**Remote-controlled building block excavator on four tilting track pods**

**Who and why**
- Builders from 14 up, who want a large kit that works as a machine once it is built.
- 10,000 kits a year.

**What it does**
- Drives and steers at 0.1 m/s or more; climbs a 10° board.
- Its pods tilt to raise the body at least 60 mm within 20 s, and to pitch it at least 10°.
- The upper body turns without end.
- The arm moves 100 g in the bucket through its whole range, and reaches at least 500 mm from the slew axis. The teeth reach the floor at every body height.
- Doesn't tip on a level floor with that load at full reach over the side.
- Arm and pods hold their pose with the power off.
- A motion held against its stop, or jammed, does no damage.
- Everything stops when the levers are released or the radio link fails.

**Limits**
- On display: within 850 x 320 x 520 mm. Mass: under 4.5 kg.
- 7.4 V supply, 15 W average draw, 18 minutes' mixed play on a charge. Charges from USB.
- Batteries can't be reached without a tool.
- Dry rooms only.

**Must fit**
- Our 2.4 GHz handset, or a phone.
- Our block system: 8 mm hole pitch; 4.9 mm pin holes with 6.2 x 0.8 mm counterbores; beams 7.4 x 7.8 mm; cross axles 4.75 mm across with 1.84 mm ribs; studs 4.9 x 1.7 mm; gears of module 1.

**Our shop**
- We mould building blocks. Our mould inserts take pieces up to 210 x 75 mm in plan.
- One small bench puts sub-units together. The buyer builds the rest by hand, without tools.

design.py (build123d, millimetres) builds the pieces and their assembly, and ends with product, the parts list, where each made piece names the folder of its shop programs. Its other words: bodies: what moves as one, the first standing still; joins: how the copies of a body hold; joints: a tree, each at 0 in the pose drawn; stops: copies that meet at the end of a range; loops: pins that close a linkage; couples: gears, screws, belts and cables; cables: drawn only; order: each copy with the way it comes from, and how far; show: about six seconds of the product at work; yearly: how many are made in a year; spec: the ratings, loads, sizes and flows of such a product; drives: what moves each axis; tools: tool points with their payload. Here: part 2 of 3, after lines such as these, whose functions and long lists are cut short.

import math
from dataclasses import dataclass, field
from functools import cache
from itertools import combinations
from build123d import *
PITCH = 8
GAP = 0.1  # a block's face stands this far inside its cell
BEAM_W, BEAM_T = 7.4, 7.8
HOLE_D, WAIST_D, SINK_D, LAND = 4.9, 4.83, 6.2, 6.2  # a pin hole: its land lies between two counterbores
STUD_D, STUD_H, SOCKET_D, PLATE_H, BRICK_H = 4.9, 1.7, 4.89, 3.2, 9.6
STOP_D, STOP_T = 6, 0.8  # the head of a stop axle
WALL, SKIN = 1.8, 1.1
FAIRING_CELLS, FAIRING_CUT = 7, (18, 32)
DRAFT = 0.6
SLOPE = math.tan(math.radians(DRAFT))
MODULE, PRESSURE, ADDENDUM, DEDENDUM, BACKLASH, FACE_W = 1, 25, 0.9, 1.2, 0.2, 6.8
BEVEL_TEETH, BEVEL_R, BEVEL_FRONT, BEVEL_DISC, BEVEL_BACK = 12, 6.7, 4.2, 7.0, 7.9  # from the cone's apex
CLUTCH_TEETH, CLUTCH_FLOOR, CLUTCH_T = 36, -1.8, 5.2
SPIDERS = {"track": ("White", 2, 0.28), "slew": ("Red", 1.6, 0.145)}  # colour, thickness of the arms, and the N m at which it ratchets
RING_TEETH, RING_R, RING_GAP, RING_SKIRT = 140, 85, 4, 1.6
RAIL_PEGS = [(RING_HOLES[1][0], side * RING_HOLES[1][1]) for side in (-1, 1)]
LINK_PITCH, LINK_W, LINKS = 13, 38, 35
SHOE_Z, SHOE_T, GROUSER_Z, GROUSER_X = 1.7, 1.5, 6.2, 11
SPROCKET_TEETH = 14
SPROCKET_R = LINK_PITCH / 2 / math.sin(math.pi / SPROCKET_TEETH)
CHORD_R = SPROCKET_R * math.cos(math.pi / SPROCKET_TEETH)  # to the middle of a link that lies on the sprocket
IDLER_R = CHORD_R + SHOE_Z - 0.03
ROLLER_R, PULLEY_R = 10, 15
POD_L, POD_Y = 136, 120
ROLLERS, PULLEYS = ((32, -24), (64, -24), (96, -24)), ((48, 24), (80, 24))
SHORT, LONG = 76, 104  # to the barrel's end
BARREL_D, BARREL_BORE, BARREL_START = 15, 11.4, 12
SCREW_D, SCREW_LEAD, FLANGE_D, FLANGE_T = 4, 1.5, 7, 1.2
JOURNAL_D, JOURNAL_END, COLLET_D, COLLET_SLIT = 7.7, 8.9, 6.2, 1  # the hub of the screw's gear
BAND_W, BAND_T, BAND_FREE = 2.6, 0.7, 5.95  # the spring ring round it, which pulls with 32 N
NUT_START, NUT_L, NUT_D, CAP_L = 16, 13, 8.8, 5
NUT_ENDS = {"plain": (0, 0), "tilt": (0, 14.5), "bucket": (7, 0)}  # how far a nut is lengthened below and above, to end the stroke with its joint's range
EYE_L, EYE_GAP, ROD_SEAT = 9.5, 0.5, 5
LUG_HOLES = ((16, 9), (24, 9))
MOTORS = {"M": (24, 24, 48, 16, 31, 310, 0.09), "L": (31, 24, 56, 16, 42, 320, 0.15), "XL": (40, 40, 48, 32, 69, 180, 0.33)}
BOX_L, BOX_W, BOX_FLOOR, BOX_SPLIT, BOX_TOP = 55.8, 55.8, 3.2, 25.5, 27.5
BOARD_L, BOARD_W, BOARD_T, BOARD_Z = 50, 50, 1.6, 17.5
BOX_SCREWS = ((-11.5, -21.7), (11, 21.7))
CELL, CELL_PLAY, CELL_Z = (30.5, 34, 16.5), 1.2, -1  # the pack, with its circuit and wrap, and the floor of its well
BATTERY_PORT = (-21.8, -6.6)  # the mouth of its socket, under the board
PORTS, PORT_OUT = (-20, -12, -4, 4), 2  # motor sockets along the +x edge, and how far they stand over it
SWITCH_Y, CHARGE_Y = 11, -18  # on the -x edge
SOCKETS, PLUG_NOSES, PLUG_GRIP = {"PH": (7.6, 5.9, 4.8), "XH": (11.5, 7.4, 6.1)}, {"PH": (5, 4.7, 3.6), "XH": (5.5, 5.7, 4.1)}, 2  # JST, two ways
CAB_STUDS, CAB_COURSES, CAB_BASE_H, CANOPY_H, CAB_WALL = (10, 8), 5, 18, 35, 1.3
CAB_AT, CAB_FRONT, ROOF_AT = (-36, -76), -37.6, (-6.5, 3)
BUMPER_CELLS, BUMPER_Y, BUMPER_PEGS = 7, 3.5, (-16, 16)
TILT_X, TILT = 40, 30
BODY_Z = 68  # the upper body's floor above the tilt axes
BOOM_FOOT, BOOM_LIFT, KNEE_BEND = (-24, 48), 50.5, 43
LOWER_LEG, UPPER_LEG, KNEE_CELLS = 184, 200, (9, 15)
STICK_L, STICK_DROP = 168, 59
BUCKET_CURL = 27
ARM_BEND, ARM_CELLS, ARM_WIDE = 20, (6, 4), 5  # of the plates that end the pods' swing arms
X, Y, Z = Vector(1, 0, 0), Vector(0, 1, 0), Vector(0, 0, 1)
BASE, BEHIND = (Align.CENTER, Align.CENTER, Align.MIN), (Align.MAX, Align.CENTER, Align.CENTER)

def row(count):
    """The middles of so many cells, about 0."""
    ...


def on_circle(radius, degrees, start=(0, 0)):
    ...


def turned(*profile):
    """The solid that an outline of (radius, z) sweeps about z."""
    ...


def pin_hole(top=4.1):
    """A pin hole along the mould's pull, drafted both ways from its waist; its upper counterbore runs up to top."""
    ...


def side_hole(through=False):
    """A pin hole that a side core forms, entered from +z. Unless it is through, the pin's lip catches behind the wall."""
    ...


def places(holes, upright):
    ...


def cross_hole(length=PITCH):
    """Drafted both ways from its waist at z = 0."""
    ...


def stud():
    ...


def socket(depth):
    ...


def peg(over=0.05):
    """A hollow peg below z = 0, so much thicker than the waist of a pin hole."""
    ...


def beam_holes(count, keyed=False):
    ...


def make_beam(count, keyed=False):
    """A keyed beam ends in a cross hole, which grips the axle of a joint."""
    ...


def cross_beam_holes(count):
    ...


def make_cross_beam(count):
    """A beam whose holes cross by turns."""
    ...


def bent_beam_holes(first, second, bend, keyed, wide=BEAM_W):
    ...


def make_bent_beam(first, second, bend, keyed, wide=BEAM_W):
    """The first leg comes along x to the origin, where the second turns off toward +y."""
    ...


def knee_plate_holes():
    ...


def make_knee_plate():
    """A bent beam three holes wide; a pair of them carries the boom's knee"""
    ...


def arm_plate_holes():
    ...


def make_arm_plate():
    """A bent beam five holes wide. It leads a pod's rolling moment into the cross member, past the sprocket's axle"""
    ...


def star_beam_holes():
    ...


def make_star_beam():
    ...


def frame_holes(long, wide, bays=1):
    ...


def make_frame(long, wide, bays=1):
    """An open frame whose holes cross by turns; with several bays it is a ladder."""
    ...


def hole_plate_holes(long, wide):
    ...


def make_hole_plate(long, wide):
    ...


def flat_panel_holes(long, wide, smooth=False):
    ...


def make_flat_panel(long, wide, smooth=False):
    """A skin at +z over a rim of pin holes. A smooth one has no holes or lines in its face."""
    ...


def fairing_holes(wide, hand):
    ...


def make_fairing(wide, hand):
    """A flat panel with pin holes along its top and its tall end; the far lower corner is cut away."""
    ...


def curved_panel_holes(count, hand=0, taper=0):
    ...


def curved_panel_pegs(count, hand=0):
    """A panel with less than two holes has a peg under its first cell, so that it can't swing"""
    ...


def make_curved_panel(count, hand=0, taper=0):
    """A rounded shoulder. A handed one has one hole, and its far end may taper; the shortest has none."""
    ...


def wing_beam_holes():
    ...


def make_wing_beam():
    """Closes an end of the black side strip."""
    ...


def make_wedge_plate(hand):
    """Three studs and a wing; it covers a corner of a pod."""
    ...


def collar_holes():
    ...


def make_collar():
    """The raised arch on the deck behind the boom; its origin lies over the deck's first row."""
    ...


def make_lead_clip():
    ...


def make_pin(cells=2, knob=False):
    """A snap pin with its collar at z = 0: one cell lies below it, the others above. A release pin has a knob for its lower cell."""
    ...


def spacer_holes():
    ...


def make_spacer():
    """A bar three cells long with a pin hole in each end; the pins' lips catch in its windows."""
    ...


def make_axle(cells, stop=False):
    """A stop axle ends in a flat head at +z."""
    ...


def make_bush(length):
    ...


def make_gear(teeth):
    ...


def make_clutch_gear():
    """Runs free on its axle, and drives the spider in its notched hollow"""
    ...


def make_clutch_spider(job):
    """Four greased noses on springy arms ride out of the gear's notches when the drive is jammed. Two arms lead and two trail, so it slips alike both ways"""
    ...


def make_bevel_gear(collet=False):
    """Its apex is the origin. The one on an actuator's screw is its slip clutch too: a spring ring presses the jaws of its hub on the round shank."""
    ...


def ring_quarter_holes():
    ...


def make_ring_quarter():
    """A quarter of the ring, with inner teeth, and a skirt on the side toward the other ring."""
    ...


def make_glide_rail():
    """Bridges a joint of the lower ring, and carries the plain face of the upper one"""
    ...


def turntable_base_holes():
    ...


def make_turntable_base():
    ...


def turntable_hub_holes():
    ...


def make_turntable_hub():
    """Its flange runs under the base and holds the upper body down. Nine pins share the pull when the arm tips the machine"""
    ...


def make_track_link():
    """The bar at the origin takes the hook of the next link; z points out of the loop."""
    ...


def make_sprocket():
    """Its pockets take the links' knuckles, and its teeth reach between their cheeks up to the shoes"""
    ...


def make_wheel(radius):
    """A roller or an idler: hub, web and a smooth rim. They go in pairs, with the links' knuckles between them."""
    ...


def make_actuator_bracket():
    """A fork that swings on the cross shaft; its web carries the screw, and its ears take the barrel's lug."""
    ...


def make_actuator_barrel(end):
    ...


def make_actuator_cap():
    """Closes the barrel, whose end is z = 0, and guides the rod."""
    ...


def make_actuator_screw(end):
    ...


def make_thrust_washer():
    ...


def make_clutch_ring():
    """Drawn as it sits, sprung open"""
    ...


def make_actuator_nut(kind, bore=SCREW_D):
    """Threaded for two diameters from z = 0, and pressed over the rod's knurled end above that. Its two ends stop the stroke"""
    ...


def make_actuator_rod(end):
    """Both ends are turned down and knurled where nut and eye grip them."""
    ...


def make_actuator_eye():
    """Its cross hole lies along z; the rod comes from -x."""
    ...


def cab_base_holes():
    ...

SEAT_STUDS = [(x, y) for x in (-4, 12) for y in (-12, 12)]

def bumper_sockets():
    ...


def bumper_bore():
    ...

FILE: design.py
def make_bumper():
    """The ringed tube along the cab's front; it lies along x, on two pegs."""
    r, half = BEAM_W / 2, BUMPER_CELLS * PITCH / 2 - GAP
    rings = [corner for z in row(BUMPER_CELLS - 1) for corner in ((r, z - 0.6), (r - 0.35, z), (r, z + 0.6))]
    bore = bumper_bore()
    with BuildPart() as bumper:
        add(turned((0, -half), (r, -half), *rings, (r, half), (0, half)), rotation=(0, 90, 0))
        with Locations(*[(x, 0, -2.6) for x in BUMPER_PEGS]):
            add(peg())
        add(bore, mode=Mode.SUBTRACT)
    return bumper.part


def make_cab_base():
    """Stands on the upper slew ring, with studs for the walls and the seat."""
    xs, ys = row(CAB_STUDS[0]), row(CAB_STUDS[1])
    length, width, top = CAB_STUDS[0] * PITCH - 2 * GAP, CAB_STUDS[1] * PITCH - 2 * GAP, CAB_BASE_H - PITCH / 2
    under = top - 2
    with BuildPart() as base:
        with BuildSketch(Plane.XY.offset(under)):
            with Locations((1, 3.5)):
                RectangleRounded(length - 2.4, width - 7.4, 3)
        extrude(amount=-under - BEAM_T / 2, taper=1)
        with BuildSketch(Plane.XY.offset(-BEAM_T / 2)):
            with Locations((1, 3.5)):
                RectangleRounded(length - 6, width - 11, 1.5)
        extrude(amount=under + BEAM_T / 2, taper=DRAFT, mode=Mode.SUBTRACT)
        with BuildSketch(Plane.XY.offset(under)):
            Rectangle(length, width)
        extrude(amount=2, taper=1)
        with Locations(*places(cab_base_holes(), True)):
            add(turned((0, -BEAM_T / 2), (4.5, -BEAM_T / 2), (4.8, under), (0, under)))
            add(pin_hole(top + 0.01), mode=Mode.SUBTRACT)
        with Locations(*[(x, y, top) for x in xs for y in ys if x in (xs[0], xs[-1]) or y in (ys[0], ys[-1]) or (x, y) in SEAT_STUDS]):
            add(stud())
        add(bumper_sockets(), mode=Mode.SUBTRACT)
    return base.part


@cache
def canopy_body(inset):
    """The cab's top: upright at first, then leaning in by two facets."""
    length, width = CAB_STUDS[0] * PITCH / 2 - GAP, CAB_STUDS[1] * PITCH / 2 - GAP
    levels = [(-bool(inset), 0, 0, 0, 0), (6, 0.15, 0.15, 0.15, 0.15), (22, 1.5, 6, 2.5, 1), (CANOPY_H - inset, 4, 17, 10, 4)]  # z; drawn in at front, back, left, right
    with BuildPart() as body:
        for z, front, back, left, right in levels:
            with BuildSketch(Plane.XY.offset(z)):
                with Locations(((front - back) / 2, (left - right) / 2)):
                    wall = inset * (1.3 if z > 6 else 1)
                    RectangleRounded(2 * (length - wall) - front - back, 2 * (width - wall) - left - right, 2.5 - inset)
        loft(ruled=True)
    return body.part


CANOPY_SOCKETS = [(x, y) for x in (-28, -4, 20) for y in (-28, 28)]


def make_canopy():
    with BuildPart() as room:
        add(canopy_body(CAB_WALL))
        with Locations(*CANOPY_SOCKETS):  # hollow window posts, which are the sockets too
            add(turned((SOCKET_D / 2, 0), (3.6, 0), (3.6 + SLOPE * CANOPY_H, CANOPY_H), (SOCKET_D / 2 - SLOPE * CANOPY_H, CANOPY_H)), mode=Mode.SUBTRACT)
    with BuildPart() as seams:  # between the panes
        for angle in (0, 90):
            with BuildSketch():
                with Locations((-2 * PITCH, -PITCH), (PITCH, 2 * PITCH)):
                    Rectangle(0.6, 15 * PITCH, rotation=angle)
            extrude(amount=CANOPY_H + 1, taper=-DRAFT)
        add(canopy_body(0.25), mode=Mode.SUBTRACT)
        with Locations((*ROOF_AT, CANOPY_H)):
            Box(7 * PITCH, 6 * PITCH, 4, mode=Mode.SUBTRACT)
    with BuildPart() as canopy:
        add(canopy_body(0))
        with Locations(Plane((0, -25, 29.5), z_dir=(0, -13, 7.5))):  # the door's knob
            Cone(4.4, 2, 1.1, align=BASE)
        add([room.part, seams.part], mode=Mode.SUBTRACT)
        with BuildSketch(Plane.XY.offset(CANOPY_H)):  # roof tiles
            with Locations(ROOF_AT):
                with GridLocations(PITCH, 2 * PITCH, 7, 3):
                    Rectangle(PITCH - 1.2, 2 * PITCH - 1.2)
        extrude(amount=0.8, taper=15)
    return canopy.part


def make_seat():
    with BuildPart() as seat:
        with BuildSketch():
            with Locations((4, 0)):
                RectangleRounded(28, 32, 3)
        extrude(amount=PLATE_H + 0.4, taper=2)
        with BuildSketch(Plane.XY.offset(PLATE_H)):
            with Locations((16, 0)):
                RectangleRounded(3.2, 26, 1.2)
        extrude(amount=44, taper=DRAFT)
        with BuildSketch(Plane.XY.offset(PLATE_H)):
            with Locations((3, -14), (3, 14)):
                RectangleRounded(20, 2.6, 1)
        extrude(amount=16, taper=1)
        with Locations(*SEAT_STUDS):
            add(socket(2), mode=Mode.SUBTRACT)
    return seat.part



def motor_case_holes(size):
    length, spacing = MOTORS[size][2:4]
    return [(Vector(x * spacing / 2, y * spacing / 2, z), Z) for x in (-1, 1) for y in (-1, 1) for z in (-PITCH / 2, PITCH / 2 - length)]


def make_motor_case(size):
    """A brushed motor with two planetary stages; its front is z = 0."""
    width, height, length = MOTORS[size][:3]
    with BuildPart() as case:
        for z in (-GAP, PITCH + 1 + GAP - length):
            with BuildSketch(Plane.XY.offset(z)):
                RectangleRounded(height - 0.4, height - 0.4, 3.6)
            extrude(amount=-PITCH - 1)
        with BuildSketch(Plane.XY.offset(-PITCH - 1)):
            with Locations(((width - height) / 2, 0)):
                RectangleRounded(width - 0.6, height - 0.6, 0.4 * height)
        extrude(amount=2 * PITCH + 2 - length)
        with Locations(*places(motor_case_holes(size), True)):
            add(pin_hole(), mode=Mode.SUBTRACT)
        Cylinder(5.05, 20.1, mode=Mode.SUBTRACT)
    return case.part


def make_motor_output():
    with BuildPart() as output:
        add(turned((0, -10), (5, -10), (5, -GAP), (0, -GAP)))
        with Locations((0, 0, -PITCH / 2)):
            add(cross_hole(), mode=Mode.SUBTRACT)
    return output.part


def box_tray_holes():
    return [(Vector(x, s * 3 * PITCH, 0), Y * s) for x in row(5) for s in (-1, 1)]


def box_windows():
    """The notches for the motor plugs, the switch and the charging plug."""
    seat = BOARD_Z + BOARD_T
    with BuildPart() as notches:
        for side, y, width in ((1, sum(PORTS) / len(PORTS), 32), (-1, SWITCH_Y, 12), (-1, CHARGE_Y, 11)):
            with BuildSketch(Plane.YZ.offset(side * BOX_L / 2)):
                Polygon((y - width / 2, seat), (y + width / 2, seat), (y + width / 2 + 0.5, BOX_TOP), (y - width / 2 - 0.5, BOX_TOP), align=None)
            extrude(amount=WALL + 0.5, both=True)
    return notches.part


def battery_well(wall=0):
    """The pack's room in the tray's floor, between the rails; with a wall, its outside."""
    with BuildPart() as well:
        with BuildSketch(Plane.XY.offset(CELL_Z - wall)):
            RectangleRounded(CELL[0] + CELL_PLAY + 2 * wall, CELL[1] + CELL_PLAY + 2 * wall, 1 + wall)
        extrude(amount=BOX_FLOOR + WALL - CELL_Z + wall, taper=-1)
        fillet(well.faces().sort_by(Axis.Z)[0].edges(), CELL_PLAY / 2 + wall)
    return well.part


def make_box_tray():
    floor, windows, well, room = BOX_FLOOR + WALL, box_windows(), battery_well(WALL), battery_well()
    with BuildPart() as tray:
        with BuildSketch(Plane.XY.offset(BOX_SPLIT)):
            RectangleRounded(BOX_L, BOX_W, 2.5)
        extrude(amount=-BOX_SPLIT - BEAM_T / 2, taper=DRAFT)
        with BuildSketch(Plane.XY.offset(BOX_SPLIT)):
            RectangleRounded(BOX_L - 2 * WALL, BOX_W - 2 * WALL, 1)
        extrude(amount=floor - BOX_SPLIT, taper=DRAFT, mode=Mode.SUBTRACT)
        with BuildSketch(Plane.XY.offset(-PITCH / 2)):  # leaves two rails underneath
            Rectangle(BOX_L + 12, 6 * PITCH - LAND + 0.15)
            with GridLocations(BOX_L, 0, 2, 1):
                Rectangle(15, BOX_W + 2)
        extrude(amount=BOX_FLOOR + PITCH / 2, taper=DRAFT, mode=Mode.SUBTRACT)
        with Locations(*places(box_tray_holes(), False)):
            add(side_hole(), mode=Mode.SUBTRACT)
        with Locations(*BOX_SCREWS):
            add(turned((0, floor), (2.5, floor), (2.3, BOARD_Z), (0.9, BOARD_Z), (0.8, BOARD_Z - 9), (0, BOARD_Z - 9)))
        add(well)
        add([room, windows], mode=Mode.SUBTRACT)
    return tray.part


def make_box_lid():
    """Its two hollow posts hold the board down on the tray's."""
    seat = BOARD_Z + BOARD_T
    with BuildPart() as lid:
        with BuildSketch(Plane.XY.offset(BOX_SPLIT + 0.2)):
            RectangleRounded(BOX_L, BOX_W, 2.5)
        extrude(amount=BOX_TOP - BOX_SPLIT - 0.2, taper=3)
        with Locations(*BOX_SCREWS):
            add(turned((0, seat), (3.4, seat), (3.6, BOX_TOP - 1), (0, BOX_TOP - 1)))
            add(turned((0, seat), (1.25, seat), (1.3, seat + 2), (2.3, seat + 2), (2.4, BOX_TOP), (0, BOX_TOP)), mode=Mode.SUBTRACT)
    return lid.part


def make_board():
    with BuildPart() as board:
        with BuildSketch():
            Rectangle(BOARD_L, BOARD_W)
            with Locations(*BOX_SCREWS):
                Circle(1.35, mode=Mode.SUBTRACT)
        extrude(amount=BOARD_T)
    return board.part


def make_socket(series):
    """Its mouth is x = 0."""
    with BuildPart() as housing:
        Box(*SOCKETS[series], align=BEHIND)
        Box(*PLUG_NOSES[series], align=BEHIND, mode=Mode.SUBTRACT)
    return housing.part


def make_plug(series):
    depth, width, height = PLUG_NOSES[series]
    with BuildPart() as plug:
        Box(depth, width + 0.04, height + 0.04, align=BEHIND)
        with Locations((PLUG_GRIP, 0)):
            Box(PLUG_GRIP, width + 1.1, height + 0.9, align=BEHIND)
    return plug.part


def make_battery():
    with BuildPart() as battery:
        Box(*CELL, align=BASE)
        fillet(battery.edges().filter_by(Axis.Y), 2)
    return battery.part


def make_box_screw():
    with BuildPart() as screw:
        add(turned((0, -9.5), (0.2, -9.5), (1.1, -7.74), (1.1, 0), (2.1, 0), (2.1, 1.06), (1.4, 1.83), (0, 1.83)))
    return screw.part


# ---------------------------------------------------------------- how blocks go together

COLOURS = {"White": "white plastic", "Black": "black plastic", "Grey": "#b4b6b8 plastic", "Dark grey": "#55575a plastic", "Tan": "#d2b98a plastic",
           "Red": "#c0281e plastic", "Blue": "#1f4fb4 plastic", "Amber": "#8a4a28 plastic", "Smoked": "#6f6c68 plastic"}  # smoked pieces let the light through
ABS, POM, NYLON, PC, PBT = "ABS", "acetal (POM)", "PA6", "PC", "PBT-GF30"
HOLES = {make_beam: beam_holes, make_cross_beam: cross_beam_holes, make_bent_beam: bent_beam_holes, make_knee_plate: knee_plate_holes, make_arm_plate: arm_plate_holes,
         make_star_beam: star_beam_holes, make_frame: frame_holes, make_hole_plate: hole_plate_holes, make_flat_panel: flat_panel_holes, make_fairing: fairing_holes, make_curved_panel: curved_panel_holes,
         make_wing_beam: wing_beam_holes, make_collar: collar_holes, make_spacer: spacer_holes, make_ring_quarter: ring_quarter_holes, make_turntable_base: turntable_base_holes,
         make_turntable_hub: turntable_hub_holes, make_cab_base: cab_base_holes, make_motor_case: motor_case_holes, make_box_tray: box_tray_holes}
HANDS = {-1: "left", 1: "right"}

pieces, recipes, blocks, meetings, taken = {}, {}, {}, [], set()
joins, joints, loops, couples, stops = [], [], [], [], []


@dataclass(eq=False)
class Block:
    name: str
    body: str
    place: Location
    holes: dict
    teeth: int = 0


@dataclass(eq=False)
class Step:
    put: list
    way: Vector
    words: dict
    group: "Stage" = None
    pinned: int = 2
    pins: list = field(default_factory=list)


def piece(name, make, sizes=(), **entry):
    pieces[name], recipes[name] = entry, (make, sizes)
    return name


def moulded(colour, shape, make, *sizes, material=ABS, **entry):
    """A piece's name is its colour and its shape; all colours share the shape's mould."""
    return piece(f"{colour} {shape}", make, sizes, folder=shape.replace(" ", "_").replace(".", "_").lower(), material=material, finish=COLOURS[colour], **entry)


def cell(at):
    return tuple(math.floor(v * 2 + 0.37) for v in at)


def new_block(name, body, place):
    make, sizes = recipes[name]
    plane = Plane(place)
    holes = [(plane.from_local_coords(at), plane.from_local_coords(axis) - plane.origin) for at, axis in (HOLES[make](*sizes) if make in HOLES else [])]
    kind = blocks.setdefault(name, [])
    kind.append(Block(f"{name}-{len(kind) + 1}", body, place, {cell(at): (at, axis) for at, axis in holes}))
    return kind[-1]


def join(first, second, how):
    joins.append([first.name, second.name, how])


def gripped(axle, *grips):
    for block in grips:
        join(axle, block, "press")
    return axle


def cells(a, b):
    return round((Vector(b) - Vector(a)).length / PITCH) + 1


class Stage:
    """A chapter of the building manual: blocks are put one after another, in the coordinates of frame.

    A block comes from `way`; unless that is given, from its own side of the middle plane.
    Where it lands with its holes on those of a block that is there, the two get pins: two, or as many as `pinned` says.
    Short pins are black and long ones blue, unless `pins` names a colour.
    """

    def __init__(self, name, body, frame):
        self.name, self.body, self.frame, self.steps, self.blocks, self.holes = name, body, frame, [], [], {}

    def point(self, at):
        return Plane(self.frame).from_local_coords(Vector(at))

    def direction(self, way):
        return self.point(way) - self.frame.position

    def land(self, step, colour=None):
        for block in step.put:
            facing = {}
            for at, axis in block.holes.values():
                under = self.holes.get(cell(at - step.way * PITCH))
                if under and under.body == block.body and abs(axis.dot(step.way)) * abs(under.holes[cell(at - step.way * PITCH)][1].dot(step.way)) > 0.999:
                    facing.setdefault(under, []).append(at)
            meetings.extend((step, block, under, spots, colour) for under, spots in facing.items())
        self.holes.update({key: block for block in step.put for key in block.holes})
        self.blocks += step.put
        self.steps.append(step)

    def put(self, name, at, x=X, z=Y, way=None, body=None, pins=None, pinned=2, **words):
        block = new_block(name, body or self.body, self.frame * Plane(at, x_dir=x, z_dir=z).location)
        self.land(Step([block], self.direction(Y * math.copysign(1, Vector(at).Y) if way is None else way), words, pinned=pinned), pins)
        return block

    def fit(self, group, way, pins=None, pinned=2, **words):
        self.land(Step(list(group.blocks), self.direction(way), words, group, pinned), pins)

    def bar(self, colour, shape, make, a, b, axis, *more, **how):
        a, b = Vector(a), Vector(b)
        return self.put(moulded(colour, f"{shape} {cells(a, b)}", make, cells(a, b), *more), (a + b) / 2, b - a, axis, **how)

    def beam(self, colour, a, b, axis=Y, **how):
        return self.bar(colour, "beam", make_beam, a, b, axis, **how)

    def keyed_beam(self, colour, a, b, **how):
        return self.bar(colour, "keyed beam", make_beam, a, b, Y, True, **how)

    def cross_beam(self, colour, a, b, axis=Y, **how):
        return self.bar(colour, "cross beam", make_cross_beam, a, b, axis, **how)

    def rows(self, colour, y, *spans, **how):
        """Beams along x in the layer y: (from x, to x, z)."""
        for x0, x1, z in spans:
            self.beam(colour, (x0, y, z), (x1, y, z), **how)

    def posts(self, colour, y, *spans, **how):
        """Beams along z in the layer y: (x, from z, to z)."""
        for x, z0, z1 in spans:
            self.beam(colour, (x, y, z0), (x, y, z1), **how)

    def bent(self, colour, start, corner, second, bend, toward, keyed=False, wide=BEAM_W, **how):
        first, along = cells(start, corner), Vector(corner) - Vector(start)
        name = moulded(colour, f"{'corner' if bend == 90 else 'bent'} beam {first}x{second}", make_bent_beam, first, second, bend, keyed, wide)
        return self.put(name, corner, along, along.cross(toward), **how)

    def oblong(self, colour, shape, make, a, b, out=None, more=(), **how):
        """A block between the holes in two opposite corners."""
        (long, x), (wide, y), (_, z) = sorted(((round(abs(q - p) / PITCH) + 1, axis) for p, q, axis in zip(a, b, (X, Y, Z))), key=lambda side: -side[0])
        return self.put(moulded(colour, f"{shape} {wide}x{long}", make, long, wide, *more), (Vector(a) + Vector(b)) / 2, x, z if out is None else out, **how)

    def open_frame(self, colour, a, b, **how):
        return self.oblong(colour, "frame", make_frame, a, b, **how)

    def plate(self, colour, a, b, **how):
        return self.oblong(colour, "hole plate", make_hole_plate, a, b, **how)

    def panel(self, colour, a, b, out, **how):
        return self.oblong(colour, "flat panel", make_flat_panel, a, b, out, **how)

    def smooth(self, a, b, out, **how):
        return self.oblong("White", "smooth panel", make_flat_panel, a, b, out, (True,), **how)

    def fairing(self, wide, middle, top, out, hole_end, **how):
        hand = round(top.cross(out).dot(hole_end))
        return self.put(moulded("White", f"fairing {wide}x{FAIRING_CELLS} {HANDS[hand]}", make_fairing, wide, hand), middle, top.cross(out), out, **how)

    def curved(self, count, middle, top, out, free_end=None, taper=0, colour="White", **how):
        hand = 0 if free_end is None else round(top.cross(out).dot(free_end))
        shape = f"{'tapered' if taper else 'curved'} panel {count} {HANDS.get(hand, '')}".strip()
        block = self.put(moulded(colour, shape, make_curved_panel, count, hand, taper), middle, top.cross(out), out, way=out, **how)
        for at in curved_panel_pegs(count, hand):
            self.peg_in(block, Vector(middle) + top.cross(out) * at.X - out * PITCH, None if block.holes else "press")

    def peg_in(self, block, hole, how="press"):
        key = cell(self.point(hole))
        taken.add(key)
        if how:
            join(block, self.holes[key], how)

    def hinge(self, name, at, axis=Y, moves=None, on=None, **words):
        joints.append({"name": name, "type": "hinge", "on": on or self.body, "moves": moves or name, "at": self.point(at), "axis": self.direction(axis), **words})
        return name

    def on_axle(self, name, at, axis, body, teeth=0, rib=X, **how):
        block = self.put(name, at, Z if axis.X else rib, axis, body=body, **how)
        block.teeth = teeth
        return block

    def gear(self, teeth, at, body, axis=Y, colour="Tan", **how):
        return self.on_axle(moulded(colour, f"gear {teeth}", make_gear, teeth, material=NYLON if teeth == 12 else POM), at, axis, body, teeth, **how)

    def clutch(self, job, at, body, hollow, way, **how):
        """A gear between a half bush and its spider. Gives the gear, and those two, which grip the axle. It slips only in a jam, and is listed with its axle"""
        stack = [(moulded("Grey", "half bush", make_bush, PITCH / 2), -6), (moulded("Black", "clutch gear", make_clutch_gear, material=POM), 0),
                 (moulded(SPIDERS[job][0], f"{job} clutch spider", make_clutch_spider, job, material=POM), CLUTCH_FLOOR + CLUTCH_T / 2)]
        first, gear, last = [self.on_axle(name, Vector(at) + hollow * along, hollow, body, way=way, **how) for name, along in stack[::round(hollow.dot(way))]]
        gear.teeth = CLUTCH_TEETH
        return gear, [first, last]

    def bevel(self, apex, back, body, colour="Tan", **how):
        return self.on_axle(moulded(colour, "bevel gear", make_bevel_gear, material=POM), apex, back, body, BEVEL_TEETH, **how)

    def bush(self, at, body=None, axis=Y, half=False, **how):
        return self.on_axle(moulded("Grey", "half bush" if half else "bush", make_bush, PITCH / 2 if half else PITCH), at, axis, body, **how)

    def bare_axle(self, a, b, body, colour="Black", rib=X, stop=False):
        """An axle from cell a to cell b, pushed in from b's end."""
        a, b = Vector(a), Vector(b)
        axis, count = (b - a).normalized(), round((b - a).length / PITCH + 1, 1)
        taken.update(cell(self.point(a + axis * PITCH * i)) for i in range(int(count)))
        return self.put(moulded(colour, f"{'stop ' * stop}axle {count:g}", make_axle, count, stop, material=PBT), (a + b) / 2, rib, axis, axis, body, travel=(b - a).length + PITCH)

    def axle(self, a, b, grips, colour="Black"):
        """An axle that is pushed through the blocks that grip it."""
        rib = Plane(self.frame).to_local_coords(self.frame.position + Plane(grips[0].place).x_dir)
        return gripped(self.bare_axle(a, b, grips[0].body, colour, rib), *grips)

    def shaft(self, body, a, b, colour="Black"):
        """A stage of its own for an axle whose gears or wheels go on before it goes into its bearing. Gives the stage and the axle."""
        aside = Stage(f"{body} axle", body, self.frame)
        return aside, aside.bare_axle(a, b, body, colour)

    def motor(self, job, size, front, out, way, bulge=Z):
        """Case and output of a bought gear motor; the output is a body of its own."""
        grams, rpm, stall = MOTORS[size][4:]
        sold = f"planetary gear motor for building blocks, size {size}, brushed DC 7.4 V, {rpm} rpm, {stall} N m stall, with suppression capacitor"
        place = self.frame * Plane(front, x_dir=bulge, z_dir=out).location
        case = new_block(piece(f"Motor {size} case", make_motor_case, (size,), bought=sold, material=ABS, finish=COLOURS["Grey"], grams=grams - 2), self.body, place)
        output = new_block(piece(f"Motor {size} output", make_motor_output, bought=sold, material=POM, finish="orange plastic", grams=2), self.hinge(f"{job} motor", front, out), place)
        self.land(Step([case, output], self.direction(way), {"travel": 70}))
        motors[job] = (case, output, size)
        return output

    def order(self):
        listed = []
        for step in self.steps:
            if step.group:
                listed.append({"group": step.group.name, "steps": step.group.order()})
            if step.pins:
                listed.append({"put": [pin.name for pin in step.pins], "from": step.way, "travel": 3 * PITCH})
            way = {} if step is self.steps[0] or {"in_place", "path"} & set(step.words) else {"from": step.way, "travel": 5 * PITCH}
            listed.append({"put": [f"@{step.group.name}"] if step.group else [block.name for block in step.put], **way, **step.words})
        return listed


motors, keyed = {}, {}  # the motor of each job; the blocks that grip the axle of each joint


def set_pins():
    """Two blocks that meet get their pins as far apart as their free holes allow. Where a hole is wanted from both sides, the pin is a long one. Gives the pin in each hole."""
    pins, filled = {}, {}
    for index, (step, block, under, spots, colour) in sorted(enumerate(meetings), key=lambda m: len(m[1][3])):
        pairs = [(at, {cell(at), cell(at - step.way * PITCH)}) for at in spots]
        pairs = [pair for pair in pairs if not pair[1] & taken]
        free = [pair for pair in pairs if not pair[1] & pins.keys()]
        if len(free) < step.pinned:
            free += [pair for pair in pairs if sum(len(pins.get(key, ())) for key in pair[1]) == 1]
        chosen = list(max(combinations(free, 2), key=lambda two: round((two[0][0] - two[1][0]).length, 3), default=free))
        while len(chosen) < min(step.pinned, len(free)):
            chosen.append(max(free, key=lambda pair: min(round((pair[0] - at).length, 3) for at, keys in chosen)))
        for at, keys in chosen:
            pin = next((pins[key] for key in keys if key in pins), [])
            pin.append((index, at))
            pins.update(dict.fromkeys(keys, pin))
    for pin in sorted({id(pin): sorted(pin, key=lambda half: half[0]) for pin in pins.values()}.values(), key=lambda pin: pin[0][0]):
        step, colour = meetings[pin[0][0]][0], meetings[pin[-1][0]][4] or ("Blue" if len(pin) == 2 else "Black")
        seams = [at - meetings[index][0].way * PITCH / 2 for index, at in pin]
        held = dict.fromkeys(block for index, at in pin for block in meetings[index][1:3])
        name = moulded(colour, "long pin" if len(pin) == 2 else "pin", make_pin, len(pin) + 1, material=POM)
        made = new_block(name, next(iter(held)).body, Plane(seams[0], z_dir=seams[1] - seams[0] if len(pin) == 2 else step.way).location)
        step.pins.append(made)
        filled.update({cell(at): made for index, at in pin})
        for block in held:
            join(made, block, "snap")
    return filled


def joint_of(body):
    return next(joint for joint in joints if joint["moves"] == body)


def set_teeth(driver, follower, inner=False):
    """Turns the follower's shaft until its teeth stand in the driver's gaps; gives the follower's turns for one of the driver."""
    a, b = Plane(driver.place), Plane(follower.place)
    if abs(a.z_dir.dot(b.z_dir)) < 0.5:
        out_a, out_b = b.z_dir, a.z_dir
    else:
        out_a = (b.origin - a.origin).normalized()
        out_b = out_a if inner else -out_a

    def bearing(plane, out):
        return math.degrees(math.atan2(out.dot(plane.y_dir), out.dot(plane.x_dir)))

    sense = round(a.z_dir.cross(out_a).dot(b.z_dir.cross(out_b)))
    turn = round(bearing(b, out_b) - (180 * (not inner) + sense * bearing(a, out_a) * driver.teeth) / follower.teeth, 6) % (360 / follower.teeth)
    about = follower.place * Rot(0, 0, turn) * follower.place.inverse()
    for block in (block for kind in blocks.values() for block in kind if block.body == follower.body):
        block.place = about * block.place
    return sense * driver.teeth / follower.teeth * round(b.z_dir.dot(joint_of(follower.body)["axis"]))


def mesh(driver, follower, swing=0):
    """An actuator's gear also walks round its mate as the barrel swings. swing, in degrees for each mm of stroke, varies along the stroke and is taken as constant"""
    drive = joint_of(driver.body)
    ratio = set_teeth(driver, follower) * round(Plane(driver.place).z_dir.dot(drive["axis"])) - swing * SCREW_LEAD / 360
    couples.append({"follows": joint_of(follower.body)["name"], "drive": drive["name"], "ratio": ratio, "between": [follower.name, driver.name]})


@cache
def shape_of(make, sizes):
    return make(*sizes)


def copies(name):
    return [Part(shape_of(*recipes[name]).wrapped.Moved(block.place.wrapped)) for block in blocks[name]]


# ---------------------------------------------------------------- units that recur

def actuator(stage, name, end, pivot, eye, lug, moves, kind="plain", colour="Dark grey"):
    """Builds a screw actuator from pivot (in the stage) to eye (in the product), and holds it in its place. Gives the bevel gear on its screw."""
    start = stage.point(pivot)
    length, along = (eye - start).length, (eye - start).normalized()
    across = along.cross(Y)
    unit = Stage(f"{name} actuator", f"{name} barrel", Plane(start, x_dir=across * math.copysign(1, across.dot(stage.direction(lug))), z_dir=along).location)
    size, out, stroke = "short" if end == SHORT else "long", length - end - EYE_L - EYE_GAP, end - CAP_L - NUT_START - NUT_L
    travel = [NUT_ENDS[kind][0] - out, stroke - NUT_ENDS[kind][1] - out]
    screw_body, rod_body = f"{name} screw", f"{name} rod"

    def thread(male, low, high):
        return [{"male": male, "d": SCREW_D, "pitch": SCREW_LEAD, "from": [0, 0, low], "to": [0, 0, high]}]

    barrel = unit.put(moulded("Grey", f"{size} actuator barrel", make_actuator_barrel, end), (0, 0, 0), X, Z)
    screw = unit.put(piece(f"Lead screw {size}", make_actuator_screw, (end,), folder=f"lead_screw_{size}", material="cold-heading steel C10C", finish="zinc steel", threads=thread(True, NUT_START - 0.5, end - 8)),
                     (0, 0, 0), X, Z, -Z, screw_body, travel=end)
    unit.put(piece("Thrust washer", make_thrust_washer, bought="ISO7089 M4"), (0, 0, BARREL_START), X, Z, -Z)
    bracket = unit.put(moulded(colour, "actuator bracket", make_actuator_bracket), (0, 0, 0), X, Z, -Z)
    for z, x in LUG_HOLES:
        unit.axle((x, -PITCH, z), (x, PITCH, z), [bracket, barrel], "Red")
    clutch = Stage(f"{name} clutch", screw_body, unit.frame)
    bevel = clutch.on_axle(moulded("Black", "screw bevel gear", make_bevel_gear, True, material=POM), (0, 0, 0), Z, screw_body, BEVEL_TEETH)
    sold = f"spring clip, compression ring for split plastic hubs, band {BAND_W} x {BAND_T}, {BAND_FREE} inside when free"
    join(clutch.put(piece("Clutch ring", make_clutch_ring, bought=sold, material="spring steel", finish="blackened steel", grams=0.3), (0, 0, JOURNAL_END), X, Z, Z), bevel, "clamp")
    unit.fit(clutch, -Z)
    join(bevel, screw, "press")  # its sprung jaws are tight on the shank; it slips only at a stroke's end or in a jam, and is listed with its screw
    ram = Stage(f"{name} ram", rod_body, unit.frame)
    nut = ram.put(moulded("Black", f"{kind} actuator nut", make_actuator_nut, kind, material=POM, threads=thread(False, 0, NUT_L - ROD_SEAT)), (0, 0, NUT_START + out), X, Z)
    rod = ram.put(piece(f"Actuator rod {size}", make_actuator_rod, (end,), folder=f"actuator_rod_{size}", material="stainless steel 304", finish="chrome"), (0, 0, NUT_START + NUT_L - ROD_SEAT + out), X, Z, Z)
    join(rod, nut, "press")
    unit.fit(ram, Z, travel=end)
    cap = unit.put(moulded("Grey", "actuator cap", make_actuator_cap), (0, 0, end), X, Z, Z, travel=out + 15)
    join(cap, barrel, "weld")  # by ultrasound, after greasing
    head = unit.put(moulded("Dark grey", "actuator eye", make_actuator_eye, material=POM), (0, 0, length), Z, Y, Z, rod_body)
    join(head, rod, "press")
    keyed[f"{name} eye"] = [head]
    stage.fit(unit, Plane(stage.frame).to_local_coords(stage.frame.position + along), travel=20)

    stage.hinge(f"{name} barrel", pivot)
    unit.hinge(screw_body, (0, 0, BARREL_START), Z)
    joints.append({"name": rod_body, "type": "slide", "on": unit.body, "moves": rod_body, "at": unit.point((0, 0, end)), "axis": along, "range": travel})
    stops.extend({"joint": rod_body, "at": at, "between": [nut.name, block.name]} for at, block in zip(travel, (barrel, cap)))
    loops.append({"between": [rod_body, moves], "at": eye, "axis": Y})
    couples.append({"follows": screw_body, "drive": rod_body, "ratio": -360 / SCREW_LEAD, "between": [screw.name, nut.name]})
    return bevel


def in_fork(stage, pivot, body, way, colour="Tan", back=Y):
    """The bevel gear and the half bush on a cross shaft, inside an actuator's bracket."""
    return [stage.bevel(pivot, back, body, colour, way=way, travel=16), stage.bush(Vector(pivot) - back * 6, body, half=True, way=way, travel=16)]


def receiver_box(stage, name, frame, way, pins):
    """Battery and board for four motors. It slides in between two walls, and four release pins hold it"""
    box = Stage(name, stage.body, frame)
    tray = box.put(moulded("Dark grey", "box tray", make_box_tray), (0, 0, 0), X, Z)
    battery = piece("Battery", make_battery, bought="lithium polymer battery 2S 803030, 7.4 V, 0.55 Ah, high-rate cells for 5.5 A, with protection and balancing circuit and thermistor", material="aluminium 1050-H14", finish="blue plastic", grams=30)
    join(box.put(battery, (0, 0, CELL_Z), X, Z, Z), tray, "glue")  # on double-sided tape
    fitted = Stage(f"{name} board", stage.body, frame)
    board = fitted.put(piece("Receiver board", make_board, folder="receiver_board", material="FR4", finish="green plastic"), (0, 0, BOARD_Z), X, Z)
    plug_in(fitted, "Battery plug", "XH", fitted.put(connector("Battery socket", make_socket, "XH"), BATTERY_MOUTH, -Y, -Z, -Z), board)
    sockets = [fitted.put(connector("Motor socket", make_socket, "PH"), port(y), X, Z, Z) for y in PORTS]
    box.fit(fitted, Z)
    box.put(moulded("Grey", "box lid", make_box_lid), (0, 0, 0), X, Z, Z)
    for x, y in BOX_SCREWS:
        box.put(piece("Box screw", make_box_screw, bought="TAPPING 2.2x9.5"), (x, y, BOARD_Z + BOARD_T + 2), X, Z, Z)
    taken.update(tray.holes)
    stage.fit(box, way, travel=70)
    for side in SIDES:
        for x in pins:
            at, out = box.point((x, 4.5 * PITCH * side, 0)), box.direction(Y * side)
            pin = new_block(moulded("Black", "release pin", make_pin, 3, True, material=POM), stage.body, Plane(at, z_dir=-out).location)
            taken.add(cell(at - out * PITCH / 2))
            stage.land(Step([pin], out, {"travel": 2 * PITCH}))
            for block in (stage.holes[cell(at - out * PITCH / 2)], tray):
                join(pin, block, "snap")
    for housing in sockets:
        plug_in(stage, "Motor plug", "PH", housing, board)


def connector(name, make, series):
    sold = {(make_socket, "PH"): "header JST S2B-PH-K, 2 A", (make_plug, "PH"): "plug JST PHR-2, 2 A", (make_socket, "XH"): "header JST S2B-XH-A, 3 A", (make_plug, "XH"): "plug JST XHP-2, 3 A"}
    return piece(name, make, (series,), bought=f"connector {sold[make, series]}", material=NYLON, finish="white plastic", grams=0.2)


def plug_in(stage, name, series, housing, board):
    plug = new_block(connector(name, make_plug, series), stage.body, housing.place)
    stage.land(Step([plug], Plane(housing.place).x_dir, {"travel": 7}))
    join(housing, board, "solder")
    join(plug, housing, "press")  # its contacts and its friction latch hold it


def port(y):
    return Vector(BOARD_L / 2 + PORT_OUT, y, BOARD_Z + BOARD_T + SOCKETS["PH"][2] / 2)


BATTERY_MOUTH = Vector(*BATTERY_PORT, BOARD_Z - SOCKETS["XH"][2] / 2)

def track_hinges(phase):
    """The hinges of a loop of links, in a pod's (along, up), from a pocket of the sprocket at that angle."""
    riding = 0.6 - SHOE_Z  # the shoes, not the knuckles, lie on rollers and pulleys
    wheels = [((0, 0), SPROCKET_R), *[(at, ROLLER_R + riding) for at in ROLLERS], ((POD_L, 0), SPROCKET_R), *[(at, PULLEY_R + riding) for at in reversed(PULLEYS)]]
    normals = [math.degrees(math.atan2(b[1] - a[1], b[0] - a[0]) - math.acos((r - s) / math.dist(a, b))) for (a, r), (b, s) in zip(wheels, wheels[1:] + wheels[:1])]
    pocket = 180 + (phase - 180) % (360 / SPROCKET_TEETH)
    arcs = zip(wheels + wheels[:1], [pocket] + normals, normals + [pocket])
    line = [Vector(on_circle(r, start + (end - start + 1e-6) % 360 * k / 90, at)) for (at, r), start, end in arcs for k in range(91)]

    def stride(chord):
        hinges = [line[0]]
        for a, b in zip(line + line, (line + line)[1:]):
            while (b - hinges[-1]).length >= chord and len(hinges) <= LINKS:
                way, off = (b - a).normalized(), a - hinges[-1]
                a = a + way * (math.sqrt(off.dot(way) ** 2 + chord ** 2 - off.dot(off)) - off.dot(way))
                hinges.append(a)
        return hinges

    chord = LINK_PITCH
    for _ in range(3):  # the hinges' play takes up what the loop lacks
        chord -= (stride(chord)[-1] - line[0]).dot((line[1] - line[0]).normalized()) / LINKS
    return stride(chord)


# ---------------------------------------------------------------- the links' places

CHASSIS_Z = POD_L * math.sin(math.radians(TILT)) + math.hypot(CHORD_R + GROUSER_Z, GROUSER_X + 0.6 - LINK_PITCH / 2)
CHASSIS = Pos(0, 0, CHASSIS_Z)
ENDS = {"rear": 1, "front": -1}
PODS = {end: CHASSIS * Rot(0, 0, 90 - 90 * e) * Pos(TILT_X, 0, 0) * Rot(0, TILT, 0) for end, e in ENDS.items()}
BODY = CHASSIS * Pos(0, 0, BODY_Z)
LOWER = BODY * Pos(BOOM_FOOT[0], 0, BOOM_FOOT[1]) * Rot(0, BOOM_LIFT, 0)
UPPER = LOWER * Pos(-LOWER_LEG, 0, 0) * Rot(0, -KNEE_BEND, 0) * Pos(-UPPER_LEG, 0, 0)
STICK = UPPER * Rot(0, KNEE_BEND - BOOM_LIFT - STICK_DROP, 0)
BUCKET = STICK * Pos(-STICK_L, 0, 0) * Rot(0, BUCKET_CURL, 0)
SIDES = (-1, 1)

TILT_RAM, TILT_RAM_Y, TILT_EYE = (72, 32), 56, 112
BOOM_RAM, BOOM_EYE, BOOM_GEARS_Y = Vector(-96, 0, 8), Vector(-168, 0, -56), 24
STICK_RAM, HEEL = Vector(168, 0, 40), 48
BUCKET_RAM, BUCKET_EYE = Vector(-56, 0, 16), Vector(0, 0, 24)
PINION_X, PINION_Z = MODULE * (RING_TEETH - 12) / 2, -18  # it runs 2 above the ring's middle, clear of the beams under the ring
LEAD_CLIPS = ((8, 56), (88, 56), (32, 8), (112, 8), (32, -8), (112, -8))  # they keep the leads off the slew gears


def in_xz(degrees):
    return Vector(math.cos(math.radians(degrees)), 0, math.sin(math.radians(degrees)))


STICK_EYE = X * HEEL + in_xz(-KNEE_BEND) * 2 * PITCH


# ---------------------------------------------------------------- undercarriage

def build_chassis(s):
    """Two inner walls on flat frames, built from the right one toward the left, then outward."""
    def shelf(side):
        frames = Stage(f"{HANDS[side]} shelf", s.body, s.frame)
        for z in (24, 32):
            frames.open_frame("Black", (-48, 40 * side, z), (48, 72 * side, z), way=Z, pinned=4)
        s.fit(frames, Y * side)

    def inner_wall(y):
        for e in ENDS.values():
            s.plate("Black", (16 * e, y, -8), (96 * e, y, 24), way=-Y)
        s.rows("Black", y, (-8, 8, 24), way=-Y)
        s.cross_beam("Black", (-88, y, 32), (88, y, 32), way=-Y)

    shelf(1)
    inner_wall(32)
    s.open_frame("Black", (-16, 8, 24), (16, 24, 24), way=-Y)
    s.posts("Black", 0, (-8, -24, 24), (8, -24, 24), way=-Y)
    s.open_frame("Black", (-16, -24, 24), (16, -8, 24))
    for side in SIDES:
        s.open_frame("Black", (-16, 8 * side, -24), (16, 24 * side, -24))
        s.motor(f"{HANDS[side]} track", "L", (0, 60 * side, 0), Y * side, Y * side)
    for end, e in ENDS.items():
        s.motor(f"{end} tilt", "L", (TILT_RAM[0] * e, -28, 16), -Y, -Y, bulge=-Z)
        for y in reversed(row(7)):
            if y:
                s.posts("Black", y, (96 * e, -8, 24), way=-Y)
            else:
                s.cross_beam("Black", (96 * e, 0, -8), (96 * e, 0, 40), way=-Y)
        s.put(moulded("Black", "star beam", make_star_beam), (104 * e, 0, 8), Y, X * e, X * e)
    inner_wall(-32)
    receiver_box(s, "lower box", LOWER_BOX, -Z, (-8, 16))
    shelf(-1)
    for side in SIDES:
        s.rows("Black", 32 * side, (-40, 40, -24))
        s.open_frame("Black", (-48, 40 * side, -24), (48, 72 * side, -24))
        for e in ENDS.values():  # ties on both sides of a tilt shaft take its actuators' thrust
            s.posts("Black", 40 * side, (56 * e, 16, 32), travel=24)
            s.posts("Black", 24 * side, (88 * e, 16, 32), way=-Y * side, pins="Red", travel=24)


def build_track_gears(s, side):
    """5:1 from the motor to both sprockets of a side. Each axle goes into the inner wall with its gears on, and the outer wall slides over them.
    Gives each end's three gears with its sprocket's axle, and the motor's gear"""
    name, out, trains = HANDS[side], Y * side, {}
    output = motors[f"{name} track"][1]
    axle = s.axle(out * 56, out * 80, [output])
    pinion = s.gear(12, out * 64, output.body)
    gripped(axle, pinion)
    for end, e in ENDS.items():
        at = X * 16 * e
        lay = s.hinge(f"{end} {name} layshaft", at + out * 64)
        aside, axle = s.shaft(lay, at + out * 32, at + out * 80)
        bush, large, small = aside.bush(at + out * 40, lay, way=-out), aside.gear(20, at + out * 64, lay), aside.gear(12, at + out * 72, lay)
        gripped(axle, bush, large, small)
        s.fit(aside, out, travel=60)
        at = X * TILT_X * e
        shaft = s.hinge(f"{name} track" if end == "rear" else f"front {name} sprocket", at + out * 80)
        aside, axle = s.shaft(shaft, at + out * 32, at + out * (POD_Y + 16))
        wheel, grips = aside.clutch("track", at + out * 72, shaft, out, -out, travel=60)
        gripped(axle, *grips, aside.bush(at + out * 40, shaft, way=-out))
        s.fit(aside, out, travel=60)
        trains[end] = (large, small, wheel, axle)
    s.plate("Black", (-40, 80 * side, -24), (40, 80 * side, 24), pinned=4, travel=70)
    s.cross_beam("Black", (-72, 80 * side, 32), (72, 80 * side, 32), pinned=4)
    for e in ENDS.values():
        s.beam("Black", (48 * e, 80 * side, 40), (64 * e, 80 * side, 40), Z, way=Z)
    return trains, pinion


def build_tilt_drive(s, end):
    e, output = ENDS[end], motors[f"{end} tilt"][1]
    x, z = TILT_RAM[0] * e, TILT_RAM[1]
    shaft = s.hinge(f"{end} cross shaft", (x, 0, z))
    axle = s.axle((x, -24, 16), (x, -40, 16), [output], "Red")
    pinion = s.gear(12, (x, -40, 16), output.body)
    gripped(axle, pinion)
    screws, grips = [], []
    for side in SIDES:
        eye = Plane(PODS[end]).from_local_coords((TILT_EYE, TILT_RAM_Y * side * e, 0))
        screws.append(actuator(s, f"{end} {HANDS[side]} tilt", SHORT, (x, TILT_RAM_Y * side, z), eye, Z, f"{end} pods", "tilt"))
        grips += in_fork(s, (x, TILT_RAM_Y * side, z), shaft, (s.point((x, TILT_RAM_Y * side, z)) - eye).normalized())
    wheel = s.gear(20, (x, -40, z), shaft, way=Z)
    s.axle((x, 80, z), (x, -80, z), [wheel, s.bush((x, 40, z), shaft, way=Z), *grips])
    mesh(screws[0], grips[0], 1.33 * e)
    set_teeth(grips[2], screws[1])
    mesh(wheel, pinion)


def build_cross_member(end):
    """Two ladder frames on lugs that take the actuators' eyes, between the swing arms. Its ends are five layers high, so that their pins bear the pods' moments on a long lever."""
    s, eye = Stage(f"{end} cross member", f"{end} pods", PODS[end]), X * TILT_EYE
    s.frame = PODS[end] * Pos(eye) * Rot(0, ARM_BEND, 0)
    s.oblong("Black", "ladder frame", make_frame, (8, -80, -8), (24, 80, -8), more=(5,))
    for side in SIDES:
        s.cross_beam("Black", (8, 80 * side, -16), (24, 80 * side, -16), Z, way=-Z)
    for y in (-80, -64, -48, 48, 64, 80):
        s.cross_beam("Black", (24, y, 0), (0, y, 0), Z, way=Z)
    s.oblong("Black", "ladder frame", make_frame, (8, -80, 8), (24, 80, 8), more=(5,), way=Z, pins="Black")
    for side in SIDES:
        s.cross_beam("Black", (8, 80 * side, 16), (24, 80 * side, 16), Z, way=Z, pins="Blue")
    return s


def build_pod_wall(name, body, frame, side):
    """The smooth outer wall of a pod, pinned edge to edge."""
    s, y, out = Stage(f"{name} wall", body, frame), (POD_Y + 16) * side, Y * side
    s.panel("Black", (-8, y, -16), (40, y, 0), out)
    s.beam("Black", (48, y, -16), (48, y, 0), X, way=X)
    s.cross_beam("Black", (8, y, -24), (120, y, -24), Z, way=-Z)
    far = Stage(f"{name} long panel", body, frame)
    far.panel("Black", (64, y, -16), (144, y, 0), out)
    far.beam("Black", (56, y, -16), (56, y, 0), X, way=-X)
    s.fit(far, Z)
    for x0, x1, z in ((-8, 88, 8), (96, 144, 8), (16, 112, 16)):
        s.beam("Black", (x0, y, z), (x1, y, z), Z, way=Z)
    for x in (0, POD_L):
        s.cross_beam("Black", (x - 8, y, 16), (x + 8, y, 16), Z, way=Z, pins="Red")
    s.cross_beam("Black", (8, y, 24), (120, y, 24), Z, way=Z)
    for x, inward in ((0, X), (POD_L, -X)):
        for up in (Z, -Z):
            hand, hole = round(up.cross(out).dot(inward)), Vector(x, y, 0) + up * 16
            s.peg_in(s.put(moulded("Black", f"wedge plate {HANDS[hand]}", make_wedge_plate, hand), hole + out * BEAM_T / 2, up.cross(out), out), hole)
    return s


def build_pod(s, end, side, axle):
    """Swing arm, inner wall, sprocket and outer wall slide one after another over the axle that stands out of the chassis.
    side is the pod's own: the front pods are the rear ones turned round. Gives the sprocket."""
    name, out, y = f"{end} {HANDS[side * ENDS[end]]}", Y * side, POD_Y * side
    s.put(moulded("Black", "swing arm plate", make_arm_plate), (TILT_EYE, 88 * side, 0))
    inner = Stage(f"{name} pod", s.body, s.frame)
    inner.plate("Black", (24, 104 * side, -24), (104, 104 * side, 24))
    inner.rows("Black", 96 * side, (0, POD_L, 0), (24, 120, 8), (24, 120, -8), (72, 104, 16), (72, 104, -16), way=-out)
    inner.rows("Black", 88 * side, (0, 64, 0), way=-out)
    for x, z in ((48, -24), (80, -24), (72, 0)):
        inner.put(moulded("Black", "spacer", make_spacer), (x, y, z))
    for colour, shape, radius, spots in (("Black", "idler wheel", IDLER_R, [(POD_L, 0)]), ("Tan", "roller", ROLLER_R, ROLLERS), ("Dark grey", "return roller", PULLEY_R, PULLEYS)):
        for i, (x, z) in enumerate(spots, 1):
            body, wheel = s.hinge(f"{name} {shape} {i}" if z else f"{name} idler", (x, y, z), Y * ENDS[end]), moulded(colour, shape, make_wheel, radius)
            aside, spindle = s.shaft(body, (x, (104 if z else 96) * side, z), (x, y + 16 * side, z), "Grey" if z < 0 else "Black")
            if not z:
                gripped(spindle, aside.bush((x, 104 * side, z), body))
            gripped(spindle, *[aside.on_axle(wheel, (x, y + d * side, z), Y, body) if d else aside.bush((x, y, z), body) for d in row(3) if d or z >= 0])
            inner.fit(aside, out)
    s.fit(inner, out, pinned=3, travel=60)
    bush = s.bush(out * 104, axle.body, rib=in_xz(TILT))
    sprocket = s.on_axle(moulded("Black", "sprocket", make_sprocket, material=NYLON), (0, y, 0), Y, axle.body, rib=in_xz(TILT))
    gripped(axle, bush, sprocket)
    s.fit(build_pod_wall(name, s.body, s.frame, side), out)
    return sprocket


def lay_track(s, end, side, sprocket):
    """The sprocket drives the links round the pod, and they turn its idler and rollers."""
    pod = Plane(PODS[end])
    pocket = Plane(sprocket.place).x_dir
    hinges = [pod.from_local_coords((h.X, POD_Y * side, h.Y)) for h in track_hinges(math.degrees(math.atan2(pocket.dot(pod.z_dir), pocket.dot(pod.x_dir))))]
    name = moulded("Dark grey", "track link", make_track_link, material=POM)
    links = [new_block(name, f"{end} pods", Plane(a, x_dir=b - a, z_dir=pod.y_dir.cross(b - a)).location) for a, b in zip(hinges, hinges[1:])]
    for link, following in zip(links, links[1:] + links[:1]):
        join(link, following, "snap")
    last = min(range(LINKS), key=lambda i: (hinges[i] - pod.from_local_coords((POD_L - 12, POD_Y * side, SPROCKET_R))).length)
    for i in range(last - 1, last - LINKS, -1):
        s.land(Step([links[i]], Plane(links[i].place).z_dir, {"travel": 6}))
    closing = Plane(links[last].place)  # the last link is rocked in between its neighbours
    s.land(Step([links[last]], closing.z_dir, {"travel": 15, "turn": {"at": closing.from_local_coords((LINK_PITCH / 2, 0, 2.5)), "axis": closing.y_dir, "angle": -50}}))


def build_undercarriage(s):
    build_chassis(s)
    gears = {side: build_track_gears(s, side) for side in SIDES}
    sprockets = {}
    for end, e in ENDS.items():
        s.frame, s.body = CHASSIS, "chassis"
        build_tilt_drive(s, end)
        s.frame, s.body = PODS[end], f"{end} pods"
        s.hinge(f"{end} tilt", (0, 0, 0), moves=s.body, on="chassis")
        s.fit(build_cross_member(end), in_xz(-ARM_BEND))
        for side in SIDES:
            s.axle((TILT_EYE, (TILT_RAM_Y + 8) * side, 0), (TILT_EYE, (TILT_RAM_Y - 8) * side, 0), keyed[f"{end} {HANDS[side * e]} tilt eye"])
        for side in SIDES:
            sprockets[end, side] = build_pod(s, end, side, gears[side * e][0][end][3])
    s.frame, s.body = CHASSIS, "chassis"
    for trains, pinion in gears.values():
        mesh(trains["rear"][2], trains["rear"][1])
        mesh(trains["rear"][0], pinion)
        mesh(pinion, trains["front"][0])
        mesh(trains["front"][1], trains["front"][2])
    for pod, sprocket in sprockets.items():
        lay_track(s, *pod, sprocket)


def build_slew_ring(s):
    """The lower ring lies on the chassis, with a beam under each of its joints; the upper one glides on it, and the turntable holds the two together. Gives the quarter that the pinion stands in."""
    for x in (-48, -32, -16, 16, 32, 48):
        s.beam("Black", (x, -72, 40), (x, 72, 40), Z, way=Z)
    for side in SIDES:
        s.beam("Black", (80 * side, -32, 40), (80 * side, 32, 40), Z, way=Z)
        s.beam("Black", (-16, 80 * side, 40), (16, 80 * side, 40), Z, way=Z)
        s.beam("Black", (-32, 24 * side, 48), (32, 24 * side, 48), Z, way=Z)
    table = Stage("turntable", s.body, s.frame)
    table.put(moulded("Dark grey", "turntable base", make_turntable_base), (0, 0, 56), Y, Z)
    table.put(moulded("Black", "turntable hub", make_turntable_hub, material=POM), (0, 0, BODY_Z - 8), X, Z, -Z, "upper body")
    s.fit(table, Z, pinned=5)
    quarter = moulded("Black", "ring gear quarter", make_ring_quarter)
    lower = [s.put(quarter, (0, 0, 48), x, Z, Z) for x in (X, Y, -X, -Y)]
    for x in (X, Y, -X, -Y):
        rail = s.put(moulded("Black", "glide rail", make_glide_rail, material=POM), (0, 0, 48 + BEAM_T / 2), x, Z, Z)
        for along, across in RAIL_PEGS:
            s.peg_in(rail, x * along + Z.cross(x) * across + Z * 48, "rests")
    s.hinge("slew", (0, 0, 56), Z, moves="upper body")
    s.frame, s.body = BODY, "upper body"
    for x in (X, Y, -X, -Y):
        s.put(quarter, (0, 0, -8), x, -Z, Z)
    lower[0].teeth = RING_TEETH
    return lower[0]


# ---------------------------------------------------------------- upper body

def build_body_frame(s, ring):
    """Floor, walls and the slew drive: 3:1 spur gears, a bevel pair, and 12 teeth in the ring"""
    shaft, apex = s.hinge("slew pinion", (PINION_X, 0, 0), Z), Vector(PINION_X, 0, 32)
    floor = Stage("slew pinion bearing", s.body, s.frame)
    floor.plate("Black", (32, -40, 0), (80, 40, 0))
    for z in (8, 16):
        floor.beam("Black", (PINION_X, -24, z), (PINION_X, 24, z), Z, way=Z)
    floor.open_frame("Black", (72, -24, 8), (104, 24, 8), way=Z)
    floor.beam("Black", (PINION_X - 24, 0, -8), (PINION_X, 0, -8), Z, way=-Z, pinned=3)  # bears the axle close to the pinion
    seat = PINION_Z - BEAM_T / 2
    head = Vector(PINION_X, 0, seat - STOP_T + PITCH / 2 - 0.2)
    aside = Stage("slew pinion axle", shaft, s.frame)
    axle = aside.bare_axle(head + Z * 5.5 * PITCH, head, shaft, stop=True)
    pinion = aside.gear(12, (PINION_X, 0, PINION_Z), shaft, Z, way=Z, travel=60)
    gripped(axle, pinion, aside.on_axle(moulded("Grey", "quarter bush", make_bush, PITCH / 4), (PINION_X, 0, PINION_Z + 5), Z, shaft, way=Z, travel=60))
    taken.update(cell(s.point((PINION_X, 0, z))) for z in (-8, 0, 8, 16))
    floor.fit(aside, -Z, travel=60)
    washer, crown = floor.bush((PINION_X, 0, 22), shaft, Z, half=True, way=Z), floor.bevel(apex, -Z, shaft, way=Z)
    gripped(axle, washer, crown)
    s.fit(floor, Z)
    for x in (-80, -24):
        s.plate("Black", (x, -40, 0), (x + 48, 40, 0), way=Z, pinned=9)
    for x0, x1 in ((-56, -24), (-8, 40)):
        s.open_frame("Black", (x0, -24, 8), (x1, 24, 8), way=Z, pinned=8)
    for side in SIDES:
        bearing = Stage(f"{HANDS[side]} boom shaft bearing", s.body, s.frame)
        for y in (16, 24):
            start = 16 * (y * side == BOOM_GEARS_Y)
            bearing.cross_beam("Black", BOOM_RAM + (start, y * side, 0), BOOM_RAM + (32, y * side, 0))
        s.fit(bearing, Z)
    for side in (1, -1):
        wall = Stage(f"{HANDS[side]} slew shaft bearing", s.body, s.frame)
        wall.plate("Black", (-8, 32 * side, 8), (72, 32 * side, 56))
        for y in (24, 16):
            wall.plate("Black", apex + (-8, y * side, -8), apex + (8, y * side, 8), way=-Y * side)
        s.fit(wall, Y * side)
        for x in (-96, 80):
            s.plate("Black", (x, 32 * side, 8), (x + 80, 32 * side, 56))
        if side == 1:
            output = s.motor("slew", "L", (88, 28, 32), Y, -Y, bulge=X)
            s.open_frame("Black", (32, -24, 56), (112, 24, 56), way=-Y, travel=70)
    for side in SIDES:  # chords splice the boom's tower to the walls behind it; their pins bear the arm's moment in shear
        s.rows("Black", 40 * side, (-48, 32, 16), (-48, 32, 40), (-64, 32, 48), pinned=3)
    receiver_box(s, "upper box", UPPER_BOX, Z, (-8, 16))
    cross = s.hinge("slew cross shaft", apex)
    aside, axle = s.shaft(cross, apex - Y * 32, apex + Y * 48)
    wheel, clutch = aside.clutch("slew", apex + Y * 40, cross, -Y, Y)
    thrust, bevel = s.bush(apex + Y * 10, cross, half=True, way=Z), s.bevel(apex, Y, cross, way=Z)
    gripped(axle, *clutch, thrust, bevel)
    s.fit(aside, Y, travel=80)
    axle = s.axle((88, 24, 32), (88, 40, 32), [output], "Red")
    first = s.gear(12, (88, 40, 32), output.body)
    gripped(axle, first)
    couples.append({"follows": shaft, "drive": "slew", "ratio": -set_teeth(ring, pinion, inner=True), "between": [pinion.name, ring.name]})  # it runs through all four quarters
    mesh(crown, bevel)
    mesh(wheel, first)
    for side in SIDES:
        for x in (8, 96):
            for z in (8, 56):
                s.open_frame("Black", (x, 40 * side, z), (x + 80, 72 * side, z))
            s.posts("Black", 80 * side, (x + 8, 8, 56), (x + 72, 8, 56))
            s.plate("Black", (x, 88 * side, 0), (x + 80, 88 * side, 48))
            s.cross_beam("White", (x + 8, 88 * side, 56), (x + 72, 88 * side, 56))
        s.panel("Black", (88, 40 * side, 0), (168, 72 * side, 0), -Z, way=-Z, travel=10)
    for x, y in LEAD_CLIPS:
        s.peg_in(s.put(moulded("Black", "lead clip", make_lead_clip, material=POM), (x, y, 56 - BEAM_T / 2), X, -Z, -Z, travel=7), (x, y, 56))


def build_boom_drive(s):
    """The extra-large motor stands right of the boom's foot, and turns the actuator's cross shaft 1.4 times as fast"""
    over, eye = BOOM_RAM + Z * 16, Plane(LOWER).from_local_coords(BOOM_EYE)
    shaft, lay = s.hinge("boom cross shaft", BOOM_RAM), s.hinge("boom layshaft", over + Y * 40)
    aside, layshaft = s.shaft(lay, over + Y * BOOM_GEARS_Y, over + Y * 48)
    second = aside.gear(20, over + Y * 40, lay)
    s.fit(aside, Y)
    aside, axle = s.shaft("boom motor", (-72, 32, 24), (-72, 56, 24))
    first = aside.gear(28, (-72, 40, 24), axle.body, colour="Grey")
    s.fit(aside, Y)
    s.plate("Black", (-104, 48, 8), (-24, 48, 40))
    gripped(axle, first, s.motor("boom", "XL", (-72, 52, 24), -Y, Y))
    third = s.gear(16, over + Y * BOOM_GEARS_Y, lay, colour="Grey", way=-Y, travel=16)
    gripped(layshaft, second, third)
    wheel = s.gear(16, BOOM_RAM + Y * BOOM_GEARS_Y, shaft, colour="Grey", way=-Z, travel=12)
    grips = in_fork(s, BOOM_RAM, shaft, -X)
    screw = actuator(s, "boom", LONG, BOOM_RAM, eye, -X, "boom")
    s.axle(BOOM_RAM - Y * 32, BOOM_RAM + Y * 32, [wheel, *grips])
    mesh(screw, grips[0], 0.77)
    mesh(wheel, third)
    mesh(second, first)


def build_deck():
    s = Stage("deck", "upper body", BODY)
    strips = ((32, 64), (72, 104), (112, 144), (152, 184), (192, 208))
    s.beam("White", (24, -24, 64), (24, 24, 64), X)
    for x0, x1 in strips:
        s.smooth((x0, -24, 64), (x1, 24, 64), Z, way=X)
    for side in (1, -1):
        wing = Stage(f"{HANDS[side]} deck", s.body, s.frame)
        wing.panel("White", (8, 32 * side, 64), (24, 80 * side, 64), Z)
        for x0, x1 in strips:
            wing.smooth((x0, 32 * side, 64), (x1, 80 * side, 64), Z, way=X)
        s.fit(wing, Y * side)
        for x0, x1 in ((8, 56), (64, 112), (144, 168)):
            s.cross_beam("White", (x0, 88 * side, 64), (x1, 88 * side, 64), Z)
        s.rows("White", 88 * side, (120, 136, 64), (176, 216, 64))
        if side == 1:
            for y in range(72, -73, -24):
                s.put(moulded("White", "spacer", make_spacer), (216, y, 64), Z, way=-Y)
    nose = Stage("deck nose", s.body, s.frame)
    nose.smooth((-80, 48, 64), (0, 80, 64), Z)
    nose.rows("White", 88, (-80, 0, 64))
    nose.beam("White", (-88, 48, 64), (-88, 96, 64), X, way=-X)
    s.fit(nose, -X)
    return s
